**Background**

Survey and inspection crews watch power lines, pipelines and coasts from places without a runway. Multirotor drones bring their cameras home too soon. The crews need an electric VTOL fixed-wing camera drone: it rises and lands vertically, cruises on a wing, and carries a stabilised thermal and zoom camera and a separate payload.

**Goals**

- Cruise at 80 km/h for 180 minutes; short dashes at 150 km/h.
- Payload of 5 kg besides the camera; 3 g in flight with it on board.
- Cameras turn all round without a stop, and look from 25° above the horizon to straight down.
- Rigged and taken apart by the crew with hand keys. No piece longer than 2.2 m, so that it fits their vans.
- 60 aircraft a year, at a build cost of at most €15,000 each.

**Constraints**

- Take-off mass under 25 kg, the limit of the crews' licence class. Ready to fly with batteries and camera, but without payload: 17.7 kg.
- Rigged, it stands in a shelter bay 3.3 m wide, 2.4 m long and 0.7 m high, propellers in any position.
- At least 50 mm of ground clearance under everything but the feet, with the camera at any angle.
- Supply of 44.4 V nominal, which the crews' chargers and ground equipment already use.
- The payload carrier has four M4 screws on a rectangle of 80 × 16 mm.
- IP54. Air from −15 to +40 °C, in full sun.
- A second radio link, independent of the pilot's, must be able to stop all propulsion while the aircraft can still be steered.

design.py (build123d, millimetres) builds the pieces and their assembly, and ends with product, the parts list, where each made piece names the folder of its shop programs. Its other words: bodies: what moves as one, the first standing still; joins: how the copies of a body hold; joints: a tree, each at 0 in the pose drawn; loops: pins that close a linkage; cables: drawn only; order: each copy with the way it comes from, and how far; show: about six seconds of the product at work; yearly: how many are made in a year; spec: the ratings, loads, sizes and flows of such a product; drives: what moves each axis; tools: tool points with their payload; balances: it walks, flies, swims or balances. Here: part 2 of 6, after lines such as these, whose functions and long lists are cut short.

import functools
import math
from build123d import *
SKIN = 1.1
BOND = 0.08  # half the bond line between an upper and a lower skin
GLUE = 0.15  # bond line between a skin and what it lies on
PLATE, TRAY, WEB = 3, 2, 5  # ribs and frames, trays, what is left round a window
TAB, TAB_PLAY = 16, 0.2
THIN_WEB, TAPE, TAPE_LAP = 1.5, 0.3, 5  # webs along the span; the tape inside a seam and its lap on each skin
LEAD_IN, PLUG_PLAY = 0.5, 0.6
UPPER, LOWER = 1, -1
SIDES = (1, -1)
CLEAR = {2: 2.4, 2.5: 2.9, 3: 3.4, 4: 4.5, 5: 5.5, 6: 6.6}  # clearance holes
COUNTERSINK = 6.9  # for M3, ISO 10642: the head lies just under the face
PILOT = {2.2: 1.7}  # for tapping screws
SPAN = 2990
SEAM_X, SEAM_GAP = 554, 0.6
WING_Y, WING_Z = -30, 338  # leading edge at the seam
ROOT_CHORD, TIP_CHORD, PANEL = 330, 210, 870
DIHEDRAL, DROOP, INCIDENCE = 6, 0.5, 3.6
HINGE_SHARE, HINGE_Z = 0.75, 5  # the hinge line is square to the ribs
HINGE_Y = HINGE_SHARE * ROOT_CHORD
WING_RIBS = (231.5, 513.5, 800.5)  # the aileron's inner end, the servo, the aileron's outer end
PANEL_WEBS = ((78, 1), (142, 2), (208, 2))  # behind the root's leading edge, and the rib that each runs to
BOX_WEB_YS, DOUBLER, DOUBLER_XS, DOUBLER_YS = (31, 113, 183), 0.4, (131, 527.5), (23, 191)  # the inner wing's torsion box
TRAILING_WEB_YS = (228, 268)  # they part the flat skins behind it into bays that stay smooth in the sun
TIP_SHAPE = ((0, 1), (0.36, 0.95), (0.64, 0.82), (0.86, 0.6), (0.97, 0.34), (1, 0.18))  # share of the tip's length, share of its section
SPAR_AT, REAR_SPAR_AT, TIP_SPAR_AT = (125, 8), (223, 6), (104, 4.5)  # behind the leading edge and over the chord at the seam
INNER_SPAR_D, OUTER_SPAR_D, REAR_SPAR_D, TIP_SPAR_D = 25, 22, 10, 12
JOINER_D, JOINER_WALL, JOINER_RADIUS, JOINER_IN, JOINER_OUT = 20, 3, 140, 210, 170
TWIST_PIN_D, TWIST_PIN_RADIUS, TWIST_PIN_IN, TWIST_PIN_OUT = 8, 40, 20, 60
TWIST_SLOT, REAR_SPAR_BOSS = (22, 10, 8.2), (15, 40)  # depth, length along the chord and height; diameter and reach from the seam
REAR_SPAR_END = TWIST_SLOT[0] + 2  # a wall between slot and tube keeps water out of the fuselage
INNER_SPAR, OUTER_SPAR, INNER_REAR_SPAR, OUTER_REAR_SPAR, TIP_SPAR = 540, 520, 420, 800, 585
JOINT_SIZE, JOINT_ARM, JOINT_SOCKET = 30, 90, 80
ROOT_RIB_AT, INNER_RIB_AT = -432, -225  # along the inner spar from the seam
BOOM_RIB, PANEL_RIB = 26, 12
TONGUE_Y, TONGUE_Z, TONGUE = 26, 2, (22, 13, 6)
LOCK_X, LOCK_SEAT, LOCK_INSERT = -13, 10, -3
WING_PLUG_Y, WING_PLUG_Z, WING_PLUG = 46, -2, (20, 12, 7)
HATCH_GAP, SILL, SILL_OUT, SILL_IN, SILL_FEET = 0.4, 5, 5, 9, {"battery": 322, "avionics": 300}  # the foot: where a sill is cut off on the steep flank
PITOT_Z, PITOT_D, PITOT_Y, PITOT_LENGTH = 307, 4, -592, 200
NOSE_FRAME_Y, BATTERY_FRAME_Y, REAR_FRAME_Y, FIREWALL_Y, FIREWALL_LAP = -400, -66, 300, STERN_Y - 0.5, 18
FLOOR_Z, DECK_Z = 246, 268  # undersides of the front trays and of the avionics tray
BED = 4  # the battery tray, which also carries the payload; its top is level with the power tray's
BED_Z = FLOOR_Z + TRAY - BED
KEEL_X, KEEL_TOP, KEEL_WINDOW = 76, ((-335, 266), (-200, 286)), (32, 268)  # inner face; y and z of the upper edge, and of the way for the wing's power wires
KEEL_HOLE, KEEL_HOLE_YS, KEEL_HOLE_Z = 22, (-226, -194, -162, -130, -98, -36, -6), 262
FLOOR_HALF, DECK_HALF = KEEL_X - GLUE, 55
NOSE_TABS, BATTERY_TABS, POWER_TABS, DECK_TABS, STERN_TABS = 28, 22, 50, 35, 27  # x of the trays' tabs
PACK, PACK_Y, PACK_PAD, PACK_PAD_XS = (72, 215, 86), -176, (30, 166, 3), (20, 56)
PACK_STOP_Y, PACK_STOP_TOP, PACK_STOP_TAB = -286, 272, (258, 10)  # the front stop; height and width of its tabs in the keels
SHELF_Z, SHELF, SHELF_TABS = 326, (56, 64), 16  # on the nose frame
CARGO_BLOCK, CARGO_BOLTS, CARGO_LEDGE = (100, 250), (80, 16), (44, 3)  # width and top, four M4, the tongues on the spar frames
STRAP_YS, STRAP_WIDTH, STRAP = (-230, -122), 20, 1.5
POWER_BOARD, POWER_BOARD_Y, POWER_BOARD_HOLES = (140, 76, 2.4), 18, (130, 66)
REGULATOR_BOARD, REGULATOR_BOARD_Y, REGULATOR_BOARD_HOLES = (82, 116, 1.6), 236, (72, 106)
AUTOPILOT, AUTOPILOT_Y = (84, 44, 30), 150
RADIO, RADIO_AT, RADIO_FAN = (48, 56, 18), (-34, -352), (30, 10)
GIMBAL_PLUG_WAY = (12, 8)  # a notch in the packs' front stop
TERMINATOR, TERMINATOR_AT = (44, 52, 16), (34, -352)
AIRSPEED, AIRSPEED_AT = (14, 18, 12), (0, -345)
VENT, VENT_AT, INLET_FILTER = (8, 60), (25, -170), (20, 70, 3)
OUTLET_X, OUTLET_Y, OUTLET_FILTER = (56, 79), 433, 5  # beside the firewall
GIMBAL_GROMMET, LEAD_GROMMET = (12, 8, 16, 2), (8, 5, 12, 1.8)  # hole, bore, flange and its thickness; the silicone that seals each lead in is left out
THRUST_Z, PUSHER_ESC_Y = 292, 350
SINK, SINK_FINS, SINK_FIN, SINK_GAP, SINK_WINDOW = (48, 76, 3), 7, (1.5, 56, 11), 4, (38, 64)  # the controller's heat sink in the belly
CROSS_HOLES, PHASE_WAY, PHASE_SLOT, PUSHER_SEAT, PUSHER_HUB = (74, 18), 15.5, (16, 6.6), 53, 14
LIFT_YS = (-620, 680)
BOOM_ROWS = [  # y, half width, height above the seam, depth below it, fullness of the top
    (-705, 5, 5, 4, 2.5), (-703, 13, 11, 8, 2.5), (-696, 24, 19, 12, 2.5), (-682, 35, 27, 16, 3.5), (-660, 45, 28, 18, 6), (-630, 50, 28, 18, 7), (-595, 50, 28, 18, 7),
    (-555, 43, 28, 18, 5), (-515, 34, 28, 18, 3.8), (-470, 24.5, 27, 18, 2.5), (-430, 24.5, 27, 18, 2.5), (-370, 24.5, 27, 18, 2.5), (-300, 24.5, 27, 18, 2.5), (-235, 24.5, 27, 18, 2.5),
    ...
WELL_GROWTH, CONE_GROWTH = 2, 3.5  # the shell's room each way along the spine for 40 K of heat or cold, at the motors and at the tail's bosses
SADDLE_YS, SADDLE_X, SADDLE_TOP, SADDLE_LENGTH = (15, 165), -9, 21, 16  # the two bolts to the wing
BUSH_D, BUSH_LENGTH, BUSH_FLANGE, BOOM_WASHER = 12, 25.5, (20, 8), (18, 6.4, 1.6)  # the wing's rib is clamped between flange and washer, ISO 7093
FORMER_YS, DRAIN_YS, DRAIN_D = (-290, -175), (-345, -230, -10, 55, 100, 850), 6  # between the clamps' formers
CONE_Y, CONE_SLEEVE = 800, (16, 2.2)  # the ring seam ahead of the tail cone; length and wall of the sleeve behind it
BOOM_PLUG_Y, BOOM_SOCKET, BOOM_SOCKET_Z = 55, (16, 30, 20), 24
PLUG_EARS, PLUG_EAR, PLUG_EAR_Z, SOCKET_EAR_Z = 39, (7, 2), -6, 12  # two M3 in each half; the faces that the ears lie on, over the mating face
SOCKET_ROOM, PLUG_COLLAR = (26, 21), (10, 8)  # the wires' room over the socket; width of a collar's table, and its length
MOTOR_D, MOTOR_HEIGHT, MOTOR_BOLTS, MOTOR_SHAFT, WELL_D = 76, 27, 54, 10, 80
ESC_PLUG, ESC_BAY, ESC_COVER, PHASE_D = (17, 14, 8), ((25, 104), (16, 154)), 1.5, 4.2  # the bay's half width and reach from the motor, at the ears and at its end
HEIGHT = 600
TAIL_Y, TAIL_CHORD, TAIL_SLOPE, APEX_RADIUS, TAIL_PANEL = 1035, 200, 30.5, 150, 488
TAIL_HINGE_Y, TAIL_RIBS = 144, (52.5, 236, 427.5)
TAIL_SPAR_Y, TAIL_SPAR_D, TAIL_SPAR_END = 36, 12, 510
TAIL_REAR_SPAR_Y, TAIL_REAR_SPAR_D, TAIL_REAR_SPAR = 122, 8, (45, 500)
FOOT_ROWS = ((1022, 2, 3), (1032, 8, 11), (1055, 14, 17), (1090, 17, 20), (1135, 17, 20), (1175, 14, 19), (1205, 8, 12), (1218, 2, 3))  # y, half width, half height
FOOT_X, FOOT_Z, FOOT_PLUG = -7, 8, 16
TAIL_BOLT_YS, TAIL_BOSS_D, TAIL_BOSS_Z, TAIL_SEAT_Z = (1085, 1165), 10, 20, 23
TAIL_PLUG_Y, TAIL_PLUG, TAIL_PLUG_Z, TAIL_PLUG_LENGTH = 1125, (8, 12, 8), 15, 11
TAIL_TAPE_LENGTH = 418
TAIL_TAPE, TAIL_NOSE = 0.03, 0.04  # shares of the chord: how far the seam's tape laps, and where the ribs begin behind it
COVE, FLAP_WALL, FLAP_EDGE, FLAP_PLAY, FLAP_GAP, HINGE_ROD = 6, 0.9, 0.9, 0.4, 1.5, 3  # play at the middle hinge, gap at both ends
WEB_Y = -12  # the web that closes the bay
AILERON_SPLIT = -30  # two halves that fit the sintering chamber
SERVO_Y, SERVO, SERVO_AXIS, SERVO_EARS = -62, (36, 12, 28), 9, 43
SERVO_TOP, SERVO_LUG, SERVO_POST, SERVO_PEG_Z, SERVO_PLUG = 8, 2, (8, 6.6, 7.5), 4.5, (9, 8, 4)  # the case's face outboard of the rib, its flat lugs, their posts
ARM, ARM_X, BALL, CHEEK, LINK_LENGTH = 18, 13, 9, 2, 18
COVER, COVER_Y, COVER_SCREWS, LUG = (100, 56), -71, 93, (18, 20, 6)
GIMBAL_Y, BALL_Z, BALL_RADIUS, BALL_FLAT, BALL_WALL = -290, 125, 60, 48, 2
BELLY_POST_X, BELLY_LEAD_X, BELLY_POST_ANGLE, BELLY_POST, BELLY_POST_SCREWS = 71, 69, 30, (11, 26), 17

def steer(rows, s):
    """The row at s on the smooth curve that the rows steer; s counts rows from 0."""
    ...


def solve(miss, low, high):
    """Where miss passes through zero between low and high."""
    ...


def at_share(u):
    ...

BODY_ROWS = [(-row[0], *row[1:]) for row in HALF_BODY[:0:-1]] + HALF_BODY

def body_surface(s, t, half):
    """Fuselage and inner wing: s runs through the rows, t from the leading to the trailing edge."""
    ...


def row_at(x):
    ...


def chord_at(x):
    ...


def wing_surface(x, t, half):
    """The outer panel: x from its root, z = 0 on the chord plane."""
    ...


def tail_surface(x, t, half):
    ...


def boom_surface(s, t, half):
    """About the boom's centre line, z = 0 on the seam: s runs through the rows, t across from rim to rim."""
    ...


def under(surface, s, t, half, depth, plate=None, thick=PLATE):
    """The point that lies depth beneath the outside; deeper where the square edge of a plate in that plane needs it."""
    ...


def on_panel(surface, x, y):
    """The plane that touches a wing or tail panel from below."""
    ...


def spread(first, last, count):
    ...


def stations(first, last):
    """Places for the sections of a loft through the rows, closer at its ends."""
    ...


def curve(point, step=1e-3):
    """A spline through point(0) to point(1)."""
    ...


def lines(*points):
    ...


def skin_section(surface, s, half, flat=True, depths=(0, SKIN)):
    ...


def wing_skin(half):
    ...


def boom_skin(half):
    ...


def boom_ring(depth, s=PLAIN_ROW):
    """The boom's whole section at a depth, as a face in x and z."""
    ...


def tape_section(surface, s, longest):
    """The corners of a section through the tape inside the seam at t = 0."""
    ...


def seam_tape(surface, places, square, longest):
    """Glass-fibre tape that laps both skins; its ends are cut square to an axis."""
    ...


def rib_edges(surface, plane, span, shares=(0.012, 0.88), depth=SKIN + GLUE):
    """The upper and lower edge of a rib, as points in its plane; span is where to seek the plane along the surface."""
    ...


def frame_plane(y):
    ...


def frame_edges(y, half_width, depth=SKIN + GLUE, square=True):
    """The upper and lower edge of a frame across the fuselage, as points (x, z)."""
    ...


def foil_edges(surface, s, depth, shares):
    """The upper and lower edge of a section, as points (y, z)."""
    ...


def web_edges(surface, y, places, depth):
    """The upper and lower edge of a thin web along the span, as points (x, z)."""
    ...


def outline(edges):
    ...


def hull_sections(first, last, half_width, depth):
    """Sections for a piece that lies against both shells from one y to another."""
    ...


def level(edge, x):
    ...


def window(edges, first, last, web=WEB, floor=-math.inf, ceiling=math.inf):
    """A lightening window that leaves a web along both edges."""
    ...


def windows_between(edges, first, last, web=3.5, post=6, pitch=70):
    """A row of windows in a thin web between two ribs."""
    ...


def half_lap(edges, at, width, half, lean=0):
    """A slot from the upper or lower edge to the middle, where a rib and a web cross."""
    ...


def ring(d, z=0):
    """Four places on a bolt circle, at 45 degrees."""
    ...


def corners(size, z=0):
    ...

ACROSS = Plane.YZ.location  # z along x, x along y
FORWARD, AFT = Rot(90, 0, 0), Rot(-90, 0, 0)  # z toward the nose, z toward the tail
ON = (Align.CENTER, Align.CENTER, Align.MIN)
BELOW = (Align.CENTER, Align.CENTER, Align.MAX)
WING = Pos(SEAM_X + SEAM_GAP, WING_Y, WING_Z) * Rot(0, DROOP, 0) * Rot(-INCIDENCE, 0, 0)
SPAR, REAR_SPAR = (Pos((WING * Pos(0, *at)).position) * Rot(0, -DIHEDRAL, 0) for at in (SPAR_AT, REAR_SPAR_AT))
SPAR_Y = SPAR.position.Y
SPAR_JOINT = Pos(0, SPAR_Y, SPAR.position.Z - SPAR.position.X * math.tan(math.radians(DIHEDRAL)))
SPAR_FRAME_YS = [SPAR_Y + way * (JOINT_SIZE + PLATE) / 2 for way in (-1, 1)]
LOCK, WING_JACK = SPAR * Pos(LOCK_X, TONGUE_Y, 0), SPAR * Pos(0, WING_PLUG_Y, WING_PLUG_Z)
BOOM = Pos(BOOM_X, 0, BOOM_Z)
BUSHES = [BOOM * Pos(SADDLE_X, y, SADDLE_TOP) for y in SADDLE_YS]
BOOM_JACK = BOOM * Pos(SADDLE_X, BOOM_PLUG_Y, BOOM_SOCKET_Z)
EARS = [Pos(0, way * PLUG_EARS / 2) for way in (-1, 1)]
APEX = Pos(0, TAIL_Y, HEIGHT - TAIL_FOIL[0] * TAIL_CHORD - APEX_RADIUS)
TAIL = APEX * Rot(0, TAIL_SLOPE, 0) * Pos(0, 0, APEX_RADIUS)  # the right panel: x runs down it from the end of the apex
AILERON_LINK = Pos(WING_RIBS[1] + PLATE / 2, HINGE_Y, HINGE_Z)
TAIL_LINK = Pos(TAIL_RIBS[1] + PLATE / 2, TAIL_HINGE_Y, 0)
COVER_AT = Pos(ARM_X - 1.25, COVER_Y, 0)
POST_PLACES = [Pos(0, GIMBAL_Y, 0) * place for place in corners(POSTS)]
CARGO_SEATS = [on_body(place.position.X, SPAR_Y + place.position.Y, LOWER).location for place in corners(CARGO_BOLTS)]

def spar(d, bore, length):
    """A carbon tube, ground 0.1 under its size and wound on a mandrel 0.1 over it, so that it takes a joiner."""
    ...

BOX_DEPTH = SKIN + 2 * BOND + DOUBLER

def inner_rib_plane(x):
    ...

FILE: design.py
@functools.cache
def doubler(half):
    """Carbon sheet with its fibres at 45 degrees, bonded inside the skin: with the webs it takes the booms' twist."""
    def section_(x):
        s = row_at(x)
        first, last = (solve(lambda t: body_surface(s, t, half).Y - y, 0, 1) for y in DOUBLER_YS)

        def point(depth, f):
            row = s
            for _ in range(3):
                spot = under(body_surface, row, first + (last - first) * f, half, depth)
                row += (x - spot.X) / (steer(BODY_ROWS, s + 0.01)[0] - steer(BODY_ROWS, s)[0]) * 0.01
            return Vector(x, spot.Y, spot.Z)
        outer, inner = (curve(functools.partial(point, depth)) for depth in (SKIN + BOND, SKIN + BOND + DOUBLER))
        return Wire([outer, *lines(outer @ 1, inner @ 1), inner, *lines(inner @ 0, outer @ 0)])
    return Solid.make_loft([section_(steer(BODY_ROWS, s)[0]) for s in stations(*map(row_at, DOUBLER_XS))])


def make_upper_doubler():
    return doubler(UPPER)


def make_lower_doubler():
    return doubler(LOWER)


def make_left_upper_doubler():
    return mirror(doubler(UPPER), Plane.YZ)


def make_left_lower_doubler():
    return mirror(doubler(LOWER), Plane.YZ)


def box_web(y, rim=None, depth=BOX_DEPTH):
    """From the root rib to the boom rib; its slot sets the inner rib's place. With a rim, it has windows."""
    edges = web_edges(body_surface, y, spread(row_at(112), row_at(SEAM_X - 10), 24), depth)
    root = [(SPAR * Pos(ROOT_RIB_AT + PLATE / 2 + BOND, 0, z)).position for z in (-150, 150)]
    rib, end = inner_rib_plane(INNER_RIB_AT), SEAM_X - BOOM_RIB - BOND
    crossing = rib.origin.X - ((level(edges[0], rib.origin.X) + level(edges[1], rib.origin.X)) / 2 - rib.origin.Z) * math.tan(math.radians(DIHEDRAL))
    with BuildPart() as web:
        with BuildSketch():
            add(outline(edges))
            Polygon((root[0].X, root[0].Z), (end, root[0].Z), (end, root[1].Z), (root[1].X, root[1].Z), align=None, mode=Mode.INTERSECT)
            add(half_lap(edges, crossing, PLATE + TAB_PLAY, LOWER, DIHEDRAL), mode=Mode.SUBTRACT)
            if rim:
                add(windows_between(edges, DOUBLER_XS[0], crossing, rim) + windows_between(edges, crossing, end, rim), mode=Mode.SUBTRACT)
        extrude(amount=THIN_WEB / 2, both=True)
    return web.part


def make_front_box_web():
    return box_web(BOX_WEB_YS[0])


def make_middle_box_web():
    return box_web(BOX_WEB_YS[1], WEB)


def make_rear_box_web():
    return box_web(BOX_WEB_YS[2])


def make_front_trailing_web():
    return box_web(TRAILING_WEB_YS[0], WEB - 1.5, SKIN + BOND)


def make_rear_trailing_web():
    return box_web(TRAILING_WEB_YS[1], depth=SKIN + BOND)


def between_ribs():
    """The room between the two root ribs, seen along y."""
    edge = [(SPAR * Pos(ROOT_RIB_AT - PLATE / 2 - BOND, 0, z)).position for z in (-150, 150)]
    return Face(Wire.make_polygon([(p.X, p.Z) for p in edge] + [(-p.X, p.Z) for p in edge[::-1]]))


def tab_slots(z, x, tray=TRAY):
    with BuildSketch() as slots:
        with Locations(*[(side * x, z + tray / 2) for side in SIDES]):
            SlotOverall(TAB + tray + 5, tray + TAB_PLAY)
    return slots.sketch


def make_nose_frame():
    edges = frame_edges(NOSE_FRAME_Y, 83)
    with BuildPart() as frame:
        with BuildSketch():
            add(outline(edges))
            for first, last in ((-68, -7), (7, 68)):
                add(window(edges, first, last, 9, FLOOR_Z + 10, SHELF_Z - 6), mode=Mode.SUBTRACT)
            with Locations((0, PITOT_Z)):
                Circle(PITOT_D / 2 + 0.1, mode=Mode.SUBTRACT)
            add(tab_slots(BED_Z, NOSE_TABS, BED), mode=Mode.SUBTRACT)
            add(tab_slots(SHELF_Z, SHELF_TABS, PLATE), mode=Mode.SUBTRACT)
        extrude(amount=PLATE / 2, both=True)
    return frame.part


def make_nose_shelf():
    """It carries the compass far from the power wires, and the air data sensor above its hoses, so that they drain."""
    front = NOSE_FRAME_Y + PLATE / 2
    with BuildPart() as shelf:
        with BuildSketch() as plan:
            Polygon((SHELF[0] / 2, front), (SHELF[0] / 2, front + SHELF[1] / 2), (AIRSPEED[0] / 2 + 3, front + SHELF[1]), (-AIRSPEED[0] / 2 - 3, front + SHELF[1]),
                    (-SHELF[0] / 2, front + SHELF[1] / 2), (-SHELF[0] / 2, front), align=None)
            with Locations(*[(side * SHELF_TABS, front) for side in SIDES]):
                Rectangle(TAB, 2 * PLATE)
            fillet([v for v in plan.vertices() if abs(v.Y - front) < 0.01 and abs(v.X) < SHELF[0] / 2 - 1], 1.2)
        extrude(amount=PLATE)
    return shelf.part


def make_battery_stop():
    """The packs' front stop: it stands on the tray, with a tab through each keel."""
    floor, (tab_z, tab) = FLOOR_Z + TRAY, PACK_STOP_TAB
    with BuildPart() as stop:
        with BuildSketch() as shape:
            with Locations((0, floor)):
                Rectangle(2 * FLOOR_HALF, PACK_STOP_TOP - floor, align=(Align.CENTER, Align.MIN))
            with Locations((0, tab_z)):
                Rectangle(2 * (KEEL_X + PLATE), tab)
            fillet([v for v in shape.vertices() if abs(abs(v.X) - FLOOR_HALF) < 0.01 and abs(v.Y - tab_z) < tab / 2 + 0.01], 1.2)
            with Locations((0, floor)):
                RectangleRounded(GIMBAL_PLUG_WAY[0], 2 * GIMBAL_PLUG_WAY[1], 3, mode=Mode.SUBTRACT)
        extrude(amount=PLATE / 2, both=True)
    return stop.part


def make_cargo_block():
    """The hardpoint for a load under the centre of gravity; its tongues hang in the spar frames' slots."""
    (wide, top), length = CARGO_BLOCK, JOINT_SIZE - 2 * BOND
    with BuildPart() as block:
        loft(hull_sections(SPAR_Y - length / 2, SPAR_Y + length / 2, wide / 2, SKIN + GLUE))
        split(bisect_by=Plane.XY.offset(top + CARGO_LEDGE[1]), keep=Keep.BOTTOM)
        with Locations((0, SPAR_Y, top + BOND)):
            Box(CARGO_LEDGE[0], JOINT_SIZE + 2 * PLATE, CARGO_LEDGE[1] - BOND, align=ON)
        with Locations((0, SPAR_Y, top)):
            Box(CARGO_BOLTS[0] - 16, length - 10, 40, mode=Mode.SUBTRACT)
        with Locations(*CARGO_SEATS):
            Cylinder(2.5, SKIN + 8, align=BELOW, mode=Mode.SUBTRACT)
    return block.part


def make_battery_frame():
    """A cradle between the keels, and the packs' rear stop."""
    with BuildPart() as frame:
        with BuildSketch():
            add(outline(frame_edges(BATTERY_FRAME_Y, KEEL_X + 8)))
            with Locations((0, FLOOR_Z + 26)):
                Rectangle(2 * FLOOR_HALF, HEIGHT, align=(Align.CENTER, Align.MAX), mode=Mode.INTERSECT)
            with Locations((0, FLOOR_Z + 14)), GridLocations(48, 0, 3, 1):
                SlotOverall(36, 12, mode=Mode.SUBTRACT)
            add(tab_slots(BED_Z, BATTERY_TABS, BED), mode=Mode.SUBTRACT)
            add(tab_slots(FLOOR_Z, POWER_TABS), mode=Mode.SUBTRACT)
        extrude(amount=PLATE / 2, both=True)
    return frame.part


def make_keel():
    """A beam on the belly: it takes the weight of packs and payload from the trays' edges to the front spar frame."""
    plane, rear = Plane.YZ.offset(KEEL_X + PLATE / 2), SPAR_FRAME_YS[0] - PLATE / 2 - GLUE
    middle, (front, _), (_, top) = row_at(plane.origin.X), *KEEL_TOP
    with BuildPart() as keel:
        with BuildSketch():
            add(outline(rib_edges(body_surface, plane, (middle - 1, middle + 1), (0.1, 0.66))))
            Polygon((front, 0), (rear, 0), (rear, top), *KEEL_TOP[::-1], align=None, mode=Mode.INTERSECT)
            with Locations(KEEL_WINDOW):
                SlotOverall(34, 16, mode=Mode.SUBTRACT)
            with Locations(*[(y, KEEL_HOLE_Z) for y in KEEL_HOLE_YS]):
                Circle(KEEL_HOLE / 2, mode=Mode.SUBTRACT)
            with Locations((PACK_STOP_Y, PACK_STOP_TAB[0])):
                SlotOverall(PACK_STOP_TAB[1] + PLATE + 3, PLATE + TAB_PLAY, rotation=90, mode=Mode.SUBTRACT)
        extrude(amount=PLATE / 2, both=True)
    return keel.part


def spar_frame(y, tray_z, tabs):
    edges = frame_edges(y, 138)
    with BuildPart() as frame:
        with BuildSketch():
            add(outline(edges))
            add(between_ribs(), mode=Mode.INTERSECT)
            with Locations((0, SPAR_JOINT.position.Z + 44)):
                SlotOverall(150, 34, mode=Mode.SUBTRACT)
            with Locations((0, SPAR_JOINT.position.Z)):
                Circle(CLEAR[5] / 2, mode=Mode.SUBTRACT)
                with Locations(*[(side * 98, 6) for side in SIDES]):
                    Circle(14, mode=Mode.SUBTRACT)
            with Locations((0, FLOOR_Z + 11)):
                SlotOverall(64, 14, mode=Mode.SUBTRACT)
            add(tab_slots(tray_z, tabs), mode=Mode.SUBTRACT)
        extrude(amount=PLATE / 2, both=True)
    return frame.part


def make_front_spar_frame():
    return spar_frame(SPAR_FRAME_YS[0], FLOOR_Z, POWER_TABS)


def make_rear_spar_frame():
    return spar_frame(SPAR_FRAME_YS[1], DECK_Z, DECK_TABS)


def make_rear_frame():
    """It ties the root ribs together and carries the avionics tray in its notch."""
    with BuildPart() as frame:
        with BuildSketch():
            add(outline(frame_edges(REAR_FRAME_Y, 138)))
            add(between_ribs(), mode=Mode.INTERSECT)
            with Locations((0, DECK_Z)):
                RectangleRounded(2 * DECK_HALF + 16, HEIGHT, 3, align=(Align.CENTER, Align.MIN), mode=Mode.SUBTRACT)
            with Locations((0, FLOOR_Z + 14)):
                SlotOverall(26, 7, mode=Mode.SUBTRACT)  # way for the pusher's wires
        extrude(amount=PLATE / 2, both=True)
    return frame.part


def make_firewall():
    """A cup that is bonded into the stern and passes the thrust to both shells; the cooling air leaves on either side of it."""
    front, inside = FIREWALL_Y - FIREWALL_LAP, FIREWALL_Y - PLATE
    with BuildPart() as wall:
        loft(hull_sections(front, FIREWALL_Y, OUTLET_X[0], SKIN + GLUE))
        loft(hull_sections(front - 1, inside, OUTLET_X[0] - 2, SKIN + GLUE + 2), mode=Mode.SUBTRACT)
        with Locations(Pos(0, FIREWALL_Y, THRUST_Z) * AFT):
            with Locations(*corners(CROSS_HOLES)):
                Cylinder(5, 7.5, align=BELOW)
                Cylinder(2.5, 7.5, align=BELOW, mode=Mode.SUBTRACT)
            Cylinder(19.5, PLATE, align=BELOW, mode=Mode.SUBTRACT)
        extrude(frame_plane(FIREWALL_Y) * tab_slots(DECK_Z, STERN_TABS), PLATE, dir=(0, -1, 0), mode=Mode.SUBTRACT)
    return wall.part


def tray_plan(edge, front_tabs, rear_tabs):
    """A tray between two frames: its right edge from front to rear, and tabs through both frames."""
    with BuildSketch() as plan:
        Polygon(*edge, *[(-x, y) for x, y in edge[::-1]], align=None)
        with Locations(*[(side * x, y) for side in SIDES for x, y in ((front_tabs, edge[0][1]), (rear_tabs, edge[-1][1]))]):
            Rectangle(TAB, 2 * PLATE)
        fillet([v for v in plan.vertices() for x, y in ((front_tabs, edge[0][1]), (rear_tabs, edge[-1][1])) if abs(v.Y - y) < 0.01 and abs(abs(v.X) - x) < TAB / 2 + 0.01], 1.2)
    return plan.sketch


def make_battery_tray():
    front, rear = NOSE_FRAME_Y + PLATE / 2, BATTERY_FRAME_Y - PLATE / 2
    with BuildPart() as tray:
        with BuildSketch():
            add(tray_plan(((58, front), (FLOOR_HALF, KEEL_TOP[0][0]), (FLOOR_HALF, rear)), NOSE_TABS, BATTERY_TABS))
            with Locations(*[(side * (PACK[0] + 5), y) for side in SIDES for y in STRAP_YS]):
                RectangleRounded(10, STRAP_WIDTH + 6, 2, mode=Mode.SUBTRACT)
            with Locations(*POST_PLACES):
                Circle(CLEAR[3] / 2, mode=Mode.SUBTRACT)
            with Locations((0, GIMBAL_Y - 6)):
                SlotOverall(60, 22, mode=Mode.SUBTRACT)
            with Locations(*[(side * BELLY_LEAD_X, GIMBAL_Y) for side in SIDES]):
                Circle(2.5, mode=Mode.SUBTRACT)
            with Locations((0, PACK_Y)), GridLocations(44, 54, 3, 3):
                RectangleRounded(32, 42, 8, mode=Mode.SUBTRACT)
            with Locations((0, rear - 15)), GridLocations(44, 0, 3, 1):
                SlotOverall(32, 13, mode=Mode.SUBTRACT)
            with Locations(RADIO_AT, TERMINATOR_AT):
                RectangleRounded(30, 38, 8, mode=Mode.SUBTRACT)
        extrude(amount=BED)
        with Locations(*[place * Pos(0, 0, BED) for place in POST_PLACES]):
            Cone(CLEAR[3] / 2, COUNTERSINK / 2, (COUNTERSINK - CLEAR[3]) / 2, align=BELOW, mode=Mode.SUBTRACT)
    return tray.part


def make_power_tray():
    front, rear = BATTERY_FRAME_Y + PLATE / 2, SPAR_FRAME_YS[0] - PLATE / 2
    with BuildPart() as tray:
        with BuildSketch():
            add(tray_plan(((FLOOR_HALF, front), (FLOOR_HALF, rear)), POWER_TABS, POWER_TABS))
            with Locations((0, POWER_BOARD_Y)):
                with Locations(*corners(POWER_BOARD_HOLES)):
                    Circle(CLEAR[3] / 2, mode=Mode.SUBTRACT)
                with GridLocations(58, 0, 2, 1):
                    RectangleRounded(48, 60, 8, mode=Mode.SUBTRACT)
        extrude(amount=TRAY)
    return tray.part


def make_avionics_tray():
    front, rear = SPAR_FRAME_YS[1] + PLATE / 2, FIREWALL_Y - PLATE
    with BuildPart() as tray:
        with BuildSketch():
            add(tray_plan(((DECK_HALF, front), (DECK_HALF, REAR_FRAME_Y + 20), (STERN_TABS + 11, rear)), DECK_TABS, STERN_TABS))
            with Locations((0, REGULATOR_BOARD_Y)):
                with Locations(*corners(REGULATOR_BOARD_HOLES)):
                    Circle(CLEAR[3] / 2, mode=Mode.SUBTRACT)
                RectangleRounded(REGULATOR_BOARD_HOLES[0] + 10, REGULATOR_BOARD_HOLES[1] - 14, 8, mode=Mode.SUBTRACT)
            with Locations((0, REAR_FRAME_Y + PLATE / 2)):  # the pusher's controller and its plugs come out through here
                RectangleRounded(SINK[0] + 4, rear - REAR_FRAME_Y - 12, 5, align=(Align.CENTER, Align.MIN), mode=Mode.SUBTRACT)
        extrude(amount=TRAY)
    return tray.part


def pad(size):
    with BuildPart() as foam:
        with BuildSketch():
            RectangleRounded(size[0], size[1], 4)
        extrude(amount=size[2])
    return foam.part


def make_inlet_filter():
    """Open-cell foam: it passes the cooling air and keeps dust and spray out."""
    return pad(INLET_FILTER)


def make_outlet_filter():
    """The same foam, wedged between the firewall's side and both shells."""
    side = frame_edges(OUTLET_Y, OUTLET_X[0], SKIN + GLUE, False)
    with BuildPart() as wedge_:
        with BuildSketch():
            add(outline(frame_edges(OUTLET_Y + 1, OUTLET_X[1], SKIN, False)))
            Polygon(*[(x, z + way * 3) for (x, z), way in zip((side[0][-1], side[1][-1]), SIDES)], (SPAN, 0), (SPAN, HEIGHT), align=None, mode=Mode.INTERSECT)
        extrude(amount=OUTLET_FILTER / 2, both=True)
    return wedge_.part


def grommet(hole, bore, flange, thick):
    """As it sits in the skin, whose outside is z = 0."""
    with BuildPart() as rubber:
        with Locations((0, 0, thick / 2), (0, 0, -SKIN - thick / 2)):
            Cylinder(flange / 2, thick)
        fillet(rubber.edges().filter_by(GeomType.CIRCLE), 0.4 * thick)
        Cylinder(hole / 2, SKIN, align=BELOW)
        Cylinder(bore / 2, 12, mode=Mode.SUBTRACT)
    return rubber.part


def make_gimbal_grommet():
    return grommet(*GIMBAL_GROMMET)


def make_lead_grommet():
    return grommet(*LEAD_GROMMET)


def make_battery_pad():
    return pad(PACK_PAD)


def make_autopilot_pad():
    return pad((AUTOPILOT[0] - 4, AUTOPILOT[1] - 4, PACK_PAD[2]))


@functools.cache
def make_boom_rib():
    """It closes the inner wing's end: sockets for both spars, seats for the boom's bushes and plug, and the outer panel's slot and lock."""
    inboard = SEAM_X - BOOM_RIB
    sections = [(x, foil_edges(body_surface, row_at(x), SKIN + GLUE, (0.004, 0.98))) for x in (inboard, SEAM_X - 0.1)]
    pockets = ((WING_Y + 14, SADDLE_YS[0] - 12), (REAR_SPAR.position.Y + 10, TRAILING_WEB_YS[0] - 4))
    with BuildPart() as rib:
        loft([Plane.YZ.offset(x) * outline(edges) for x, edges in sections], ruled=True)
        for first, last in pockets:
            extrude(Plane.YZ.offset(inboard) * window(sections[0][1], first, last, 4), BOOM_RIB - 3, dir=(1, 0, 0), mode=Mode.SUBTRACT)
        with Locations(SPAR * ACROSS):
            Cylinder(INNER_SPAR_D / 2 + 0.1, 4 * BOOM_RIB, mode=Mode.SUBTRACT)
        with Locations(REAR_SPAR * Pos(-REAR_SPAR_END, 0, 0) * ACROSS):
            Cylinder(REAR_SPAR_BOSS[0] / 2, REAR_SPAR_BOSS[1] - REAR_SPAR_END, align=BELOW)
            Cylinder(REAR_SPAR_D / 2 + 0.1, BOOM_RIB, align=BELOW, mode=Mode.SUBTRACT)
        with BuildSketch(Plane(REAR_SPAR * Pos(-TWIST_SLOT[0], 0, 0) * ACROSS)):
            SlotOverall(*TWIST_SLOT[1:])  # the pin is free along the chord, so only the joiner sets the panel's place
        extrude(amount=2 * BOOM_RIB, mode=Mode.SUBTRACT)
        with Locations(*[place * Pos(0, 0, BUSH_FLANGE[1]) for place in BUSHES]):
            Cylinder(BUSH_FLANGE[0] / 2, 12, align=ON)
            Cylinder(BUSH_FLANGE[0] / 2 + 0.3, BUSH_FLANGE[1], align=BELOW, mode=Mode.SUBTRACT)
            Cylinder(BUSH_D / 2 + 0.1, BUSH_LENGTH, align=ON, mode=Mode.SUBTRACT)
            with Locations((0, 0, BUSH_LENGTH - BUSH_FLANGE[1])):
                Cylinder(BOOM_WASHER[0] / 2 + 0.2, 40, align=ON, mode=Mode.SUBTRACT)
        with Locations(BOOM_JACK):
            Box(BOOM_SOCKET[0] + 0.4, BOOM_SOCKET[1] + 0.4, BOOM_SOCKET[2] + 0.2, align=ON, mode=Mode.SUBTRACT)
            Box(PLUG_EAR[0] + 0.4, PLUG_EARS + PLUG_EAR[0] + 0.4, SOCKET_EAR_Z, align=ON, mode=Mode.SUBTRACT)
            with Locations(*EARS):
                Cylinder(2, SOCKET_EAR_Z + 6, align=ON, mode=Mode.SUBTRACT)
            with Locations((BOOM_SOCKET[0] / 2 - 2, 0, BOOM_SOCKET[2])):  # the wires leave the socket's back, and follow it out through its pocket
                Box(BOOM_RIB, *SOCKET_ROOM, align=(Align.MAX, Align.CENTER, Align.MIN), mode=Mode.SUBTRACT)
        with Locations(WING_JACK):
            with Locations((-WING_PLUG[0] / 2 + 1, 0, 0)):
                Box(WING_PLUG[0] + 4, WING_PLUG[1] + 0.2, WING_PLUG[2] + 0.2, mode=Mode.SUBTRACT)
            with Locations(ACROSS):
                Cylinder(2.5, 4 * BOOM_RIB, mode=Mode.SUBTRACT)
        with Locations(SPAR * Pos(0, TONGUE_Y, TONGUE_Z)):
            Box(2 * TONGUE[0] + 1, TONGUE[1] + 1, TONGUE[2] + 1, mode=Mode.SUBTRACT)
        with Locations(LOCK):
            Cylinder(CLEAR[4] / 2, 60, mode=Mode.SUBTRACT)
            with Locations((0, 0, LOCK_SEAT)):
                Cylinder(4, 30, align=ON, mode=Mode.SUBTRACT)
            with Locations((0, 0, LOCK_INSERT)):
                Cylinder(2.5, 30, align=BELOW, mode=Mode.SUBTRACT)
    return rib.part


def make_left_boom_rib():
    return mirror(make_boom_rib(), Plane.YZ)


def make_boom_bush():
    """Its flange stands on the saddle and carries the wing; its shank keeps the bolt from crushing the rib."""
    with BuildPart() as bush:
        Cylinder(BUSH_D / 2, BUSH_LENGTH, align=ON)
        Cylinder(BUSH_FLANGE[0] / 2, BUSH_FLANGE[1], align=ON)
        ends = bush.edges().filter_by(GeomType.CIRCLE).group_by(Axis.Z)
        chamfer(ends[0] + ends[-1], LEAD_IN)
        Cylinder(CLEAR[6] / 2, BUSH_LENGTH, align=ON, mode=Mode.SUBTRACT)
    return bush.part


# ======== Outer wing

def kinked(d, bore, radius, before, after, angle):
    """A tube along x with one bend downward about the origin."""
    with BuildPart() as bent:
        with BuildLine() as path:
            FilletPolyline((-before, 0, 0), (0, 0, 0), (after * math.cos(math.radians(angle)), 0, -after * math.sin(math.radians(angle))), radius=radius)
        with BuildSketch(Plane.YZ.offset(-before)):
            Circle(d / 2)
            if bore:
                Circle(bore / 2, mode=Mode.SUBTRACT)
        sweep(path=path.line)
        chamfer([face.outer_wire().edge() for face in bent.faces().filter_by(GeomType.PLANE)], LEAD_IN)
    return bent.part


def make_wing_joiner():
    return kinked(JOINER_D, JOINER_D - 2 * JOINER_WALL, JOINER_RADIUS, JOINER_IN, JOINER_OUT, DIHEDRAL + DROOP)


def make_twist_pin():
    return kinked(TWIST_PIN_D, 0, TWIST_PIN_RADIUS, TWIST_PIN_IN, TWIST_PIN_OUT, DIHEDRAL + DROOP)


def make_outer_spar():
    return spar(OUTER_SPAR_D, JOINER_D, OUTER_SPAR)


def make_outer_rear_spar():
    return spar(REAR_SPAR_D, TWIST_PIN_D, OUTER_REAR_SPAR)


def make_tip_spar():
    return spar(TIP_SPAR_D, TIP_SPAR_D - 2, TIP_SPAR)


def flap_openings(ribs, link, half):
    """What is cut from a skin: the control surface's bay and, underneath, the servo's hatch."""
    with BuildSketch() as plan:
        with Locations(((ribs[0] + ribs[-1]) / 2, link.position.Y - COVE)):
            RectangleRounded(ribs[-1] - ribs[0] - PLATE, 120, 2.5, align=(Align.CENTER, Align.MIN))
        if half == LOWER:
            with Locations(tuple((link * COVER_AT).position)[:2]):
                RectangleRounded(*COVER, 6)
    return plan.sketch


def outer_skin(half):
    with BuildPart() as skin:
        add(wing_skin(half))
        extrude(flap_openings(WING_RIBS, AILERON_LINK, half), 50, both=True, mode=Mode.SUBTRACT)
    return skin.part


def make_upper_wing_skin():
    return outer_skin(UPPER)


def make_lower_wing_skin():
    return outer_skin(LOWER)


def make_left_upper_wing_skin():
    return mirror(make_upper_wing_skin(), Plane.YZ)


def make_left_lower_wing_skin():
    return mirror(make_lower_wing_skin(), Plane.YZ)


def make_wing_tape():
    return seam_tape(wing_surface, spread(PANEL_RIB + 3, PANEL - 15, 4), Vector(1, 0, 0), at_share(0.011))


def make_left_wing_tape():
    return mirror(make_wing_tape(), Plane.YZ)

def panel_web(y, last_rib):
    """It keeps both skins from buckling, and its slots set the places of the ribs that it crosses."""
    first, last = PANEL_RIB + 0.2 + GLUE, WING_RIBS[last_rib] - PLATE / 2 - GLUE
    edges = web_edges(wing_surface, y, spread(first - 2, last + 2, 8), SKIN + BOND)
    bays = [first, *WING_RIBS[:last_rib], last]
    with BuildPart() as web:
        with BuildSketch():
            add(outline(edges))
            with Locations((first, 0)):
                Rectangle(last - first, HEIGHT, align=(Align.MIN, Align.CENTER), mode=Mode.INTERSECT)
            add([half_lap(edges, x, PLATE + TAB_PLAY, LOWER) for x in WING_RIBS[:last_rib]], mode=Mode.SUBTRACT)
            add([hole for a, b in zip(bays, bays[1:]) for hole in windows_between(edges, a, b)], mode=Mode.SUBTRACT)
        extrude(amount=THIN_WEB / 2, both=True)
    return web.part


def make_front_panel_web():
    return panel_web(*PANEL_WEBS[0])


def make_middle_panel_web():
    return panel_web(*PANEL_WEBS[1])


def make_rear_panel_web():
    return panel_web(*PANEL_WEBS[2])


def cover_seats(surface, link):
    """The seats of a servo cover's two screws, each with its x pointing away from the cover."""
    x, y, _ = (link * COVER_AT).position
    return [on_panel(surface, x + way * COVER_SCREWS / 2, y).location * Rot(0, 0, 90 - 90 * way) for way in SIDES]


def make_cover_lug():
    """Bonded inside the skin, it reaches under the cover's edge; about the cover's screw."""
    with BuildPart() as lug:
        with BuildSketch(), Locations((LUG[0] / 2 - 4.5, 0)):
            RectangleRounded(LUG[0], LUG[1], 3)
        extrude(amount=-2)
        Cylinder(3.5, LUG[2], align=BELOW)
        Cylinder(PILOT[2.2] / 2, LUG[2], align=BELOW, mode=Mode.SUBTRACT)
    return lug.part


def servo_cover(skin, surface, link):
    """The part of a lower skin that fills the servo's hatch; x from the hatch's middle."""
    middle = Pos(-(link * COVER_AT).position.X, 0, 0)
    with BuildPart() as cover:
        add(middle * skin)
        with Locations(*[middle * seat for seat in cover_seats(surface, link)]):
            Cylinder(CLEAR[2] / 2, 6, mode=Mode.SUBTRACT)
        with BuildSketch():
            with Locations((0, link.position.Y + COVER_Y)):
                RectangleRounded(COVER[0] - 2 * HATCH_GAP, COVER[1] - 2 * HATCH_GAP, 6 - HATCH_GAP)
            with Locations((0, link.position.Y + SERVO_Y)):
                SlotOverall(24, 4.5, rotation=90, mode=Mode.SUBTRACT)
        extrude(amount=50, both=True, mode=Mode.INTERSECT)
    return cover.part


def make_wing_servo_cover():
    return servo_cover(wing_skin(LOWER), wing_surface, AILERON_LINK)


def make_left_wing_servo_cover():
    return mirror(make_wing_servo_cover(), Plane.YZ)


def make_panel_rib():
    """The outer panel's root, with the tongue that locks it to the inner wing."""
    edges = foil_edges(wing_surface, PANEL_RIB, SKIN + GLUE, (0.012, 0.88))
    into_wing = WING.inverse()
    with BuildPart() as rib:
        extrude(Plane.YZ.offset(0.2) * outline(edges), PANEL_RIB, dir=(1, 0, 0))
        for first, last in ((14, 58), (62, 106), (184, 213), (234, 262)):
            extrude(Plane.YZ.offset(2.2) * window(edges, first, last, 3), PANEL_RIB, dir=(1, 0, 0), mode=Mode.SUBTRACT)
        with Locations(into_wing * SPAR * Pos(4, TONGUE_Y, TONGUE_Z)):
            Box(TONGUE[0] + 4, *TONGUE[1:], align=(Align.MAX, Align.CENTER, Align.CENTER))
        chamfer(rib.faces().sort_by(Axis.X)[0].edges(), 1)
        with Locations(into_wing * LOCK):
            Cylinder(2.15, 30, mode=Mode.SUBTRACT)
        for at, d in ((SPAR_AT, OUTER_SPAR_D), (REAR_SPAR_AT, REAR_SPAR_D)):
            with Locations(Pos(0, *at) * ACROSS):
                Cylinder(d / 2 + 0.1, 4 * PANEL_RIB, mode=Mode.SUBTRACT)
        with Locations(into_wing * WING_JACK):
            Box(4 * PANEL_RIB, WING_PLUG[1] + 0.2, WING_PLUG[2] + 0.2, mode=Mode.SUBTRACT)
    return rib.part


def make_left_panel_rib():
    return mirror(make_panel_rib(), Plane.YZ)


def servo_ears():
    """Along the chord from the hinge line: the middle of a servo's case, and its two screws."""
    middle = SERVO_Y + SERVO_AXIS - SERVO[0] / 2
    return middle, (middle - SERVO_EARS / 2, middle + SERVO_EARS / 2)


def flap_rib(surface, x, link, spars, windows, web, servo=False, crossings=(), nose=0.012):
    """A rib that carries a control surface's hinge rod; the middle one also takes the servo, from below."""
    edges = rib_edges(surface, Plane.YZ.offset(x), (x - 5, x + 5), (nose, 0.88))
    hinge = (link.position.Y, link.position.Z)
    with BuildPart() as rib:
        with BuildSketch() as shape:
            add(outline(edges))
            if servo:
                with Locations((hinge[0] - 11, 0)):
                    Rectangle(200, 100, align=(Align.MIN, Align.CENTER), mode=Mode.SUBTRACT)
                with Locations((hinge[0] - 8, hinge[1])):
                    SlotCenterToCenter(16, 8)
                fillet([v for v in shape.vertices() if abs(v.X - hinge[0] + 11) < 0.01 and abs(abs(v.Y - hinge[1]) - 4) < 0.01], 1.6)
                middle, screws = servo_ears()
                with Locations(hinge):
                    with Locations((middle, SERVO[1] / 2 + 0.15)):
                        RectangleRounded(SERVO[0] + 0.3, 60, 1.6, align=(Align.CENTER, Align.MAX), mode=Mode.SUBTRACT)
                    with Locations(*[(y, SERVO_PEG_Z) for y in screws]):
                        Circle(CLEAR[2] / 2, mode=Mode.SUBTRACT)
            with Locations(hinge):
                Circle(HINGE_ROD / 2, mode=Mode.SUBTRACT)
            for at, d in spars:
                with Locations(at):
                    Circle(d / 2 + 0.05, mode=Mode.SUBTRACT)
            for first, last in windows:
                add(window(edges, first, last, web), mode=Mode.SUBTRACT)
            for y in crossings:
                add(half_lap(edges, y, THIN_WEB + 0.7, UPPER), mode=Mode.SUBTRACT)
        extrude(amount=PLATE / 2, both=True)
    return rib.part


WING_SPARS = ((TIP_SPAR_AT, TIP_SPAR_D), (REAR_SPAR_AT, REAR_SPAR_D), (SPAR_AT, OUTER_SPAR_D))


def make_aileron_rib():
    return flap_rib(wing_surface, WING_RIBS[0], AILERON_LINK, WING_SPARS, ((42, 71), (149, 201)), 4, crossings=[y for y, _ in PANEL_WEBS])


def make_wing_servo_rib():
    return flap_rib(wing_surface, WING_RIBS[1], AILERON_LINK, WING_SPARS, ((70, 93),), 4, servo=True, crossings=[y for y, _ in PANEL_WEBS[1:]])


def make_tip_rib():
    return flap_rib(wing_surface, WING_RIBS[2], AILERON_LINK, WING_SPARS[:2], ((116, 137), (147, 203)), 4)


def closing_web(surface, link, first, last):
    """It stands between two ribs ahead of a control surface and closes the skins to a tube; x from the first rib."""
    plane = frame_plane(link.position.Y + WEB_Y)

    def corner(x, half):
        spot = lambda t: under(surface, x, t, half, SKIN + BOND / 2, plane)
        return x - first, spot(solve(lambda t: spot(t).Y - plane.origin.Y, 0, 1)).Z
    near, far = first + PLATE / 2 + GLUE, last - PLATE / 2 - GLUE
    with BuildPart() as web:
        with BuildSketch():
            Polygon(corner(near, LOWER), corner(far, LOWER), corner(far, UPPER), corner(near, UPPER), align=None)
        extrude(amount=TRAY / 2, both=True)
    return web.part


def make_inner_aileron_web():
    return closing_web(wing_surface, AILERON_LINK, *WING_RIBS[:2])


def make_outer_aileron_web():
    return closing_web(wing_surface, AILERON_LINK, *WING_RIBS[1:])


def make_wing_tip():
    length, start = SPAN / 2 - SEAM_X - SEAM_GAP - PANEL - 0.3, PANEL + 0.3
    outside, plug, room = (foil_edges(wing_surface, PANEL, depth, shares) for depth, shares in ((0, (0, 1)), (SKIN + GLUE, (0.012, 0.85)), (2.4, (0.04, 0.76))))
    shrunk = lambda edges, at, size: Plane.YZ.offset(start + at * length) * outline([[(HINGE_Y + (y - HINGE_Y) * size, z * size) for y, z in edge] for edge in edges])
    with BuildPart() as tip:
        loft([shrunk(outside, *row) for row in TIP_SHAPE])
        extrude(shrunk(plug, 0, 1), 12, dir=(-1, 0, 0))
        extrude(shrunk(room, 0.02, 1), 15, dir=(-1, 0, 0), mode=Mode.SUBTRACT)
        loft([shrunk(room, at + 0.01, size - 0.015) for at, size in TIP_SHAPE[:4]], ruled=True, mode=Mode.SUBTRACT)
    return tip.part


def make_left_wing_tip():
    return mirror(make_wing_tip(), Plane.YZ)


# ======== Control surfaces and linkages

def aileron_shape(x):
    """Nose radius, length behind the hinge and drop of the trailing edge, x from the servo rib."""
    x += AILERON_LINK.position.X
    top, bottom = (wing_surface(x, at_share(HINGE_SHARE), half).Z for half in (UPPER, LOWER))
    return min(top - HINGE_Z, HINGE_Z - bottom) - 0.4, (1 - HINGE_SHARE) * chord_at(x), HINGE_Z


def ruddervator_shape(x):
    return tail_surface(x, at_share(TAIL_HINGE_Y / TAIL_CHORD), UPPER).Z - 0.5, TAIL_CHORD - TAIL_HINGE_Y, 0


def wedge(shape, x, wall=0):
    """A control surface's section, or the room in it."""
    nose, length, drop = shape(x)
    reach, edge = ((nose - wall - 0.6) / (nose - FLAP_EDGE), 0.6) if wall else (1, FLAP_EDGE)
    with BuildSketch(Plane.YZ.offset(x)) as section_:
        with BuildLine():
            ThreePointArc((0, nose - wall), (wall - nose, 0), (0, wall - nose))
            Polyline((0, wall - nose), (length * reach, -drop * reach - edge), (length * reach, -drop * reach + edge), (0, nose - wall))
        make_face()
    return section_.sketch


def flap(shape, first, last, bays, horn=True):
    """A hollow control surface with bulkheads, a notch for the middle hinge and a twin horn."""
    with BuildPart() as surface:
        loft([wedge(shape, x) for x in (first, last)], ruled=True)
        for start, end, count in bays:
            walls = spread(start, end, count)
            for a, b in zip(walls, walls[1:]):
                loft([wedge(shape, x, FLAP_WALL) for x in (a + 0.6, b - 0.6)], ruled=True, mode=Mode.SUBTRACT)
        if horn:
            for x in (ARM_X - CHEEK, ARM_X + BALL):
                with BuildSketch(Plane.YZ.offset(x)):
                    with Locations((0, -ARM)):
                        Circle(3.5)
                    Polygon((-3.5, -ARM), (3, -ARM - 1.8), (16, -3), (0, -3), align=None)
                    with Locations((0, -ARM)):
                        Circle(1.1, mode=Mode.SUBTRACT)
                extrude(amount=CHEEK)
            with Locations((-PLATE / 2, -10, 0)):
                Box(PLATE + 2 * FLAP_PLAY, 32, 40, mode=Mode.SUBTRACT)
        else:
            loft([wedge(shape, x, FLAP_WALL + GLUE + 0.05) for x in (last - 0.5, last + 8)], ruled=True)
        with BuildSketch(Plane.YZ):
            Circle(HINGE_ROD / 2 + 0.125)
            with Locations((12, -shape(0)[2] / 5)):
                Circle(2.25)  # lets the powder out
        extrude(amount=PANEL, both=True, mode=Mode.SUBTRACT)
    return surface.part


def flap_ends(ribs):
    return ribs[0] - ribs[1] + FLAP_GAP, ribs[2] - ribs[1] - PLATE - FLAP_GAP


def make_aileron():
    last = flap_ends(WING_RIBS)[1]
    return flap(aileron_shape, AILERON_SPLIT, last, ((AILERON_SPLIT - 2, -6, 1), (ARM_X + BALL + 3, last - 2, 3)))


def make_aileron_extension():
    first = flap_ends(WING_RIBS)[0]
    return flap(aileron_shape, first, AILERON_SPLIT - BOND, ((first + 2, AILERON_SPLIT - 2, 3),), horn=False)


def make_left_aileron():
    return mirror(make_aileron(), Plane.YZ)


def make_left_aileron_extension():
    return mirror(make_aileron_extension(), Plane.YZ)


def make_ruddervator():
    first, last = flap_ends(TAIL_RIBS)
    return flap(ruddervator_shape, first, last, ((first + 2, -6, 2), (ARM_X + BALL + 3, last - 2, 2)))


def make_left_ruddervator():
    return mirror(make_ruddervator(), Plane.YZ)


def rod(d, length):
    with BuildPart() as bar:
        Cylinder(d / 2, length, align=ON)
        chamfer(bar.edges().filter_by(GeomType.CIRCLE), 0.3)
    return bar.part


def make_aileron_hinge_rod():
    return rod(HINGE_ROD - 0.05, WING_RIBS[2] - WING_RIBS[0] + 8)


def make_tail_hinge_rod():
    return rod(HINGE_ROD - 0.05, TAIL_RIBS[2] - TAIL_RIBS[0] + 8)


def make_servo():
    """z along the output, from the rib's outer face; the case's longer end is at -x, and its lugs lie flat at half its thickness."""
    middle = SERVO_AXIS - SERVO[0] / 2
    with BuildPart() as case:
        with BuildSketch(Plane.XY.offset(SERVO_TOP)), Locations((middle, 0)):
            RectangleRounded(SERVO[0], SERVO[1], 2)
        extrude(amount=-SERVO[2])
        with BuildSketch(Plane.XZ.offset(SERVO_LUG / 2)), Locations((middle, SERVO_TOP / 2)):
            RectangleRounded(SERVO_EARS + 6, SERVO_TOP - 0.4, 2)
            with GridLocations(SERVO_EARS, 0, 2, 1):
                Circle(CLEAR[2] / 2, mode=Mode.SUBTRACT)
        extrude(amount=-SERVO_LUG)
        with Locations((0, 0, SERVO_TOP)):
            Cylinder(3.05, 6, align=BELOW, mode=Mode.SUBTRACT)
    return case.part


def make_servo_plug():
    with BuildPart() as housing:
        Box(*SERVO_PLUG, align=(Align.MIN, Align.CENTER, Align.CENTER))
    return housing.part


def make_servo_post():
    """Pegged and bonded to the rib's outer face, x = 0; a lug of the servo is screwed to it from below."""
    bottom = SERVO_LUG / 2
    with BuildPart() as post:
        with Locations((BOND, 0, bottom)):
            Box(*SERVO_POST, align=(Align.MIN, Align.CENTER, Align.MIN))
        with Locations(Pos(BOND, 0, SERVO_PEG_Z) * ACROSS):
            Cylinder(CLEAR[2] / 2 - 0.1, PLATE, align=BELOW)
        with Locations((SERVO_TOP / 2, 0, bottom)):
            Cylinder(PILOT[2.2] / 2, SERVO_POST[2], align=ON, mode=Mode.SUBTRACT)
    return post.part


def make_servo_arm():
    """The servo's output: 25-tooth spline and its aluminium arm, which points to -y."""
    with BuildPart() as output:
        with Locations((0, 0, 2.1)):
            Cylinder(3, ARM_X - 1.1, align=ON)
        with BuildSketch(Plane.XY.offset(ARM_X)):
            Circle(4.5)
            with Locations((0, -ARM)):
                Circle(3)
            Polygon((-4.4, 0), (-3, -ARM), (3, -ARM), (4.4, 0), align=None)
            with Locations((0, -ARM)):
                Circle(1, mode=Mode.SUBTRACT)  # M2
        extrude(amount=-2.5)
    return output.part


def make_link_ball():
    with BuildPart() as ball:
        Sphere(2.75)
        Cylinder(1.8, BALL)
        Cylinder(1.025, BALL, mode=Mode.SUBTRACT)
    return ball.part


def make_ball_link():
    """The nylon eye round the ball; its tapped shank points to +x."""
    with BuildPart() as eye:
        Cylinder(4, 3.4)
        with Locations(Pos(2, 0, 0) * ACROSS):
            Cone(1.7, 2.6, 4, align=ON)
        with Locations(Pos(6, 0, 0) * ACROSS):
            Cylinder(2.6, LINK_LENGTH - 6, align=ON)
            with Locations((0, 0, 2)):
                Cylinder(1.5, 10, align=ON, mode=Mode.SUBTRACT)  # M3
        Sphere(2.78, mode=Mode.SUBTRACT)
    return eye.part


def make_pushrod():
    with BuildPart() as stud:
        Cylinder(1.5, 40, align=BELOW)
    return stud.part


# ======== Tail

def tail_path(y, end, z=0):
    """The line through both panels and the apex, about the apex's centre."""
    right = [(APEX.inverse() * TAIL * Pos(x, y, z)).position for x in (end, 0)]
    left = [Vector(-p.X, p.Y, p.Z) for p in right[::-1]]
    return Wire([*lines(*right), Edge.make_three_point_arc(right[1], (0, y, APEX_RADIUS + z), left[0]), *lines(*left)])


def tail_bow(half, end):
    """A skin over the apex and so far down both panels."""
    return Solid.sweep(APEX.inverse() * TAIL * Face(skin_section(tail_surface, end, half)), tail_path(0, end))


def make_upper_tail_skin():
    with BuildPart() as skin:
        add(tail_bow(UPPER, TAIL_PANEL))
        bay = APEX.inverse() * TAIL * extrude(flap_openings(TAIL_RIBS, TAIL_LINK, UPPER), 20, both=True, mode=Mode.PRIVATE)
        add([bay, bay.mirror(Plane.YZ)], mode=Mode.SUBTRACT)
    return skin.part


def make_apex_fairing():
    """The underside between the first ribs, apart from the lower skins, with a doubler inside and a solid nose that the upper skin is bonded over"""
    end = TAIL_RIBS[0] - PLATE / 2 - 1
    doubler = outline([foil_edges(tail_surface, 0, depth, (first, 0.85))[1] for depth, first in ((2.4, 0.012), (SKIN / 2, 0.003))])
    nose = outline(foil_edges(tail_surface, 0, SKIN + GLUE, (0.008, TAIL_TAPE)))
    with BuildPart() as fairing:
        add(tail_bow(LOWER, TAIL_RIBS[0] - BOND))
        for section, reach in ((doubler, end), (nose, end - 1)):
            sweep(APEX.inverse() * TAIL * Plane.YZ.offset(reach).location * section, tail_path(0, reach))
    return fairing.part


def make_tail_tape():
    """Inside the leading edge, from the apex fairing to the foot's plug"""
    with BuildPart() as tape:
        extrude(Face(Wire.make_polygon(tape_section(tail_surface, 0, at_share(TAIL_TAPE)))), TAIL_TAPE_LENGTH / 2, dir=(1, 0, 0), both=True)
    return tape.part


def lower_tail_openings():
    """The bay runs out at the skin's upper end."""
    return flap_openings((0, TAIL_RIBS[-1]), TAIL_LINK, LOWER)


def make_lower_tail_skin():
    with BuildPart() as skin:
        extrude(Face(skin_section(tail_surface, TAIL_PANEL, LOWER)), TAIL_PANEL - TAIL_RIBS[0] - BOND, dir=(-1, 0, 0))
        extrude(lower_tail_openings(), 20, both=True, mode=Mode.SUBTRACT)
    return skin.part


def make_left_lower_tail_skin():
    return mirror(make_lower_tail_skin(), Plane.YZ)


def make_tail_servo_cover():
    return servo_cover(Solid.extrude(Face(skin_section(tail_surface, 0, LOWER)), (TAIL_PANEL, 0, 0)), tail_surface, TAIL_LINK)


def make_tail_spar():
    with BuildPart() as bow:
        with BuildSketch(Plane(APEX.inverse() * TAIL * Pos(TAIL_SPAR_END, 0, 0) * ACROSS)):
            Circle(TAIL_SPAR_D / 2)
            Circle(TAIL_SPAR_D / 2 - 1, mode=Mode.SUBTRACT)
        sweep(path=tail_path(0, TAIL_SPAR_END))
    return bow.part


def make_tail_rear_spar():
    return spar(TAIL_REAR_SPAR_D, TAIL_REAR_SPAR_D - 2, TAIL_REAR_SPAR[1] - TAIL_REAR_SPAR[0])


TAIL_SPARS = (((TAIL_SPAR_Y, 0), TAIL_SPAR_D + 0.1), ((TAIL_REAR_SPAR_Y, 0), TAIL_REAR_SPAR_D))


def make_tail_rib():
    return flap_rib(tail_surface, TAIL_RIBS[0], TAIL_LINK, TAIL_SPARS, ((48, 110),), 3, nose=TAIL_NOSE)


def make_tail_servo_rib():
    return flap_rib(tail_surface, TAIL_RIBS[1], TAIL_LINK, TAIL_SPARS, (), 3, servo=True, nose=TAIL_NOSE)


def make_tail_web():
    """In the lower, longer bay it leaves a gap that drains the panel."""
    return closing_web(tail_surface, TAIL_LINK, *TAIL_RIBS[:2])


@functools.cache
def make_tail_foot():
    """It plugs into a tail panel and sits astride the boom; in the boom's coordinates."""
    panel = BOOM.inverse() * TAIL
    across = lambda x, depth, shares: panel * Plane.YZ.offset(x).location * outline(foil_edges(tail_surface, 0, depth, shares))
    down, start, last = Plane(panel).x_dir, TAIL_PANEL + 0.3, len(BOOM_ROWS) - 2
    rings = [Pos(0, steer(BOOM_ROWS, s)[0], 0) * FORWARD * boom_ring(-0.9, s) for s in spread(last - 6, last, 12)]
    boom = Solid.make_loft([face.outer_wire() for face in rings])
    with BuildPart() as foot:
        for y, wide, high in FOOT_ROWS:
            with BuildSketch(Plane.XZ.offset(-y)), Locations((FOOT_X, FOOT_Z)):
                Ellipse(wide, high)
        loft()
        extrude(across(start, 0, (0, 1)), 72, dir=down)
        extrude(across(start, SKIN + GLUE, (0.012, 0.85)), FOOT_PLUG, dir=-down)
        split(bisect_by=Plane.XY.offset(1.5))
        add(boom, mode=Mode.SUBTRACT)
        extrude(Pos(0, -2, 0) * rings[-2], 20, dir=(0, 1, 0), mode=Mode.SUBTRACT)
        for shares in ((0.04, 0.12), (0.24, 0.56), (0.7, 0.82)):
            extrude(across(start - 20, 2.6, shares), 48, dir=down, mode=Mode.SUBTRACT)
        for (at, d), end in zip(TAIL_SPARS, (TAIL_SPAR_END, TAIL_REAR_SPAR[1])):
            with Locations(panel * Pos(end + 0.5, *at) * ACROSS):
                Cylinder(d / 2 + 0.1, 60, align=BELOW, mode=Mode.SUBTRACT)
        with Locations(*[(0, y) for y in TAIL_BOLT_YS]):
            Cylinder(TAIL_BOSS_D / 2 + 0.35, TAIL_BOSS_Z, align=ON, mode=Mode.SUBTRACT)
            Cylinder(CLEAR[4] / 2, 40, align=ON, mode=Mode.SUBTRACT)
            with Locations((0, 0, TAIL_SEAT_Z)):
                Cylinder(4.2, 20, align=ON, mode=Mode.SUBTRACT)
        with Locations((0, TAIL_PLUG_Y, 0)):
            Box(TAIL_PLUG[0] + 0.2, TAIL_PLUG[1] + 0.2, TAIL_PLUG_Z + TAIL_PLUG[2], align=ON, mode=Mode.SUBTRACT)
            with Locations(Pos(0, 0, TAIL_PLUG_Z + 4.5) * ACROSS):
                Cylinder(2.2, 36, align=BELOW, mode=Mode.SUBTRACT)  # way for the servo's lead
    return foot.part


def make_left_tail_foot():
    return mirror(make_tail_foot(), Plane.YZ)


# ======== Booms, lift drives and legs

def controller_bay(grow=0, longer=0):
    """From the motor's axis: the opening over a controller and both its plugs."""
    with BuildSketch() as plan:
        edge = [(ESC_BAY[0][0] + grow, 0), *[(x + grow, y + grow + longer) for x, y in ESC_BAY]]
        Polygon(*edge, *[(-x, y) for x, y in edge[::-1]], align=None)
        fillet([v for v in plan.vertices() if v.Y > 1], 5 + grow)
    return plan.sketch


LIFT_PLACES = [Pos(0, LIFT_YS[0]), Pos(0, LIFT_YS[1]) * Rot(0, 0, 180)]  # y points to the controller


def boom_windows():
    """In the upper shell: wells for motors and controllers, and ways for the bushes and the plug."""
    with BuildSketch() as plan:
        with Locations(*LIFT_PLACES):
            SlotCenterToCenter(2 * WELL_GROWTH, WELL_D, rotation=90)
            add(controller_bay(longer=WELL_GROWTH - HATCH_GAP))
        with Locations(*[(0, y) for y in SADDLE_YS]):
            SlotCenterToCenter(2 * abs(SADDLE_X), BUSH_FLANGE[0] + 2.5)
        with Locations((0, BOOM_PLUG_Y)):
            RectangleRounded(2 * abs(SADDLE_X) + BOOM_SOCKET[0] + 3, PLUG_EARS + PLUG_EAR[0] + 2, 3)
    return plan.sketch


def cone_windows():
    """Ways for the tail's bosses and plug."""
    with BuildSketch() as plan:
        with Locations(*[(0, y) for y in TAIL_BOLT_YS]):
            SlotCenterToCenter(2 * CONE_GROWTH - 2, TAIL_BOSS_D + 3, rotation=90)
        with Locations((0, TAIL_PLUG_Y)):
            RectangleRounded(TAIL_PLUG[0] + 4, TAIL_PLUG[1] + 2 * CONE_GROWTH + 1, 2.5)
    return plan.sketch


def boom_drains():
    """A drain in each bay, and under each motor screw one that is also the way in for the key"""
    with BuildSketch() as plan:
        with Locations(*[Pos(0, y) * place for y in LIFT_YS for place in ring(MOTOR_BOLTS)]):
            Circle(4)
        with Locations(*[(0, y) for y in DRAIN_YS if y < CONE_Y]):
            Circle(DRAIN_D / 2)
    return plan.sketch


def cone_drains():
    with BuildSketch() as plan:
        with Locations(*[(0, y) for y in DRAIN_YS if y > CONE_Y]):
            Circle(DRAIN_D / 2)
    return plan.sketch


def boom_shell(half, openings, cone=False):
    """The shell ahead of the ring seam, or the tail cone's behind it."""
    with BuildPart() as shell:
        add(boom_skin(half))
        beyond = Pos(0, CONE_Y + (SEAM_GAP / 2 - SPAN if cone else -SEAM_GAP / 2), 0) * Solid.make_box(200, SPAN, 200, Plane((-100, 0, -100)))
        add([beyond, *[Solid.extrude(face, (0, 0, half * 60)) for face in openings.faces()]], mode=Mode.SUBTRACT, clean=False)
    return shell.part


def make_boom_top():
    return boom_shell(UPPER, boom_windows())


def make_boom_bottom():
    return boom_shell(LOWER, boom_drains())


def make_cone_top():
    return boom_shell(UPPER, cone_windows(), cone=True)


def make_cone_bottom():
    return boom_shell(LOWER, cone_drains(), cone=True)


@functools.cache
def make_boom_tape():
    return seam_tape(boom_surface, stations(4.5, len(BOOM_ROWS) - 5), Vector(0, 1, 0), 0.3)


def make_left_boom_tape():
    return mirror(make_boom_tape(), Plane.YZ)
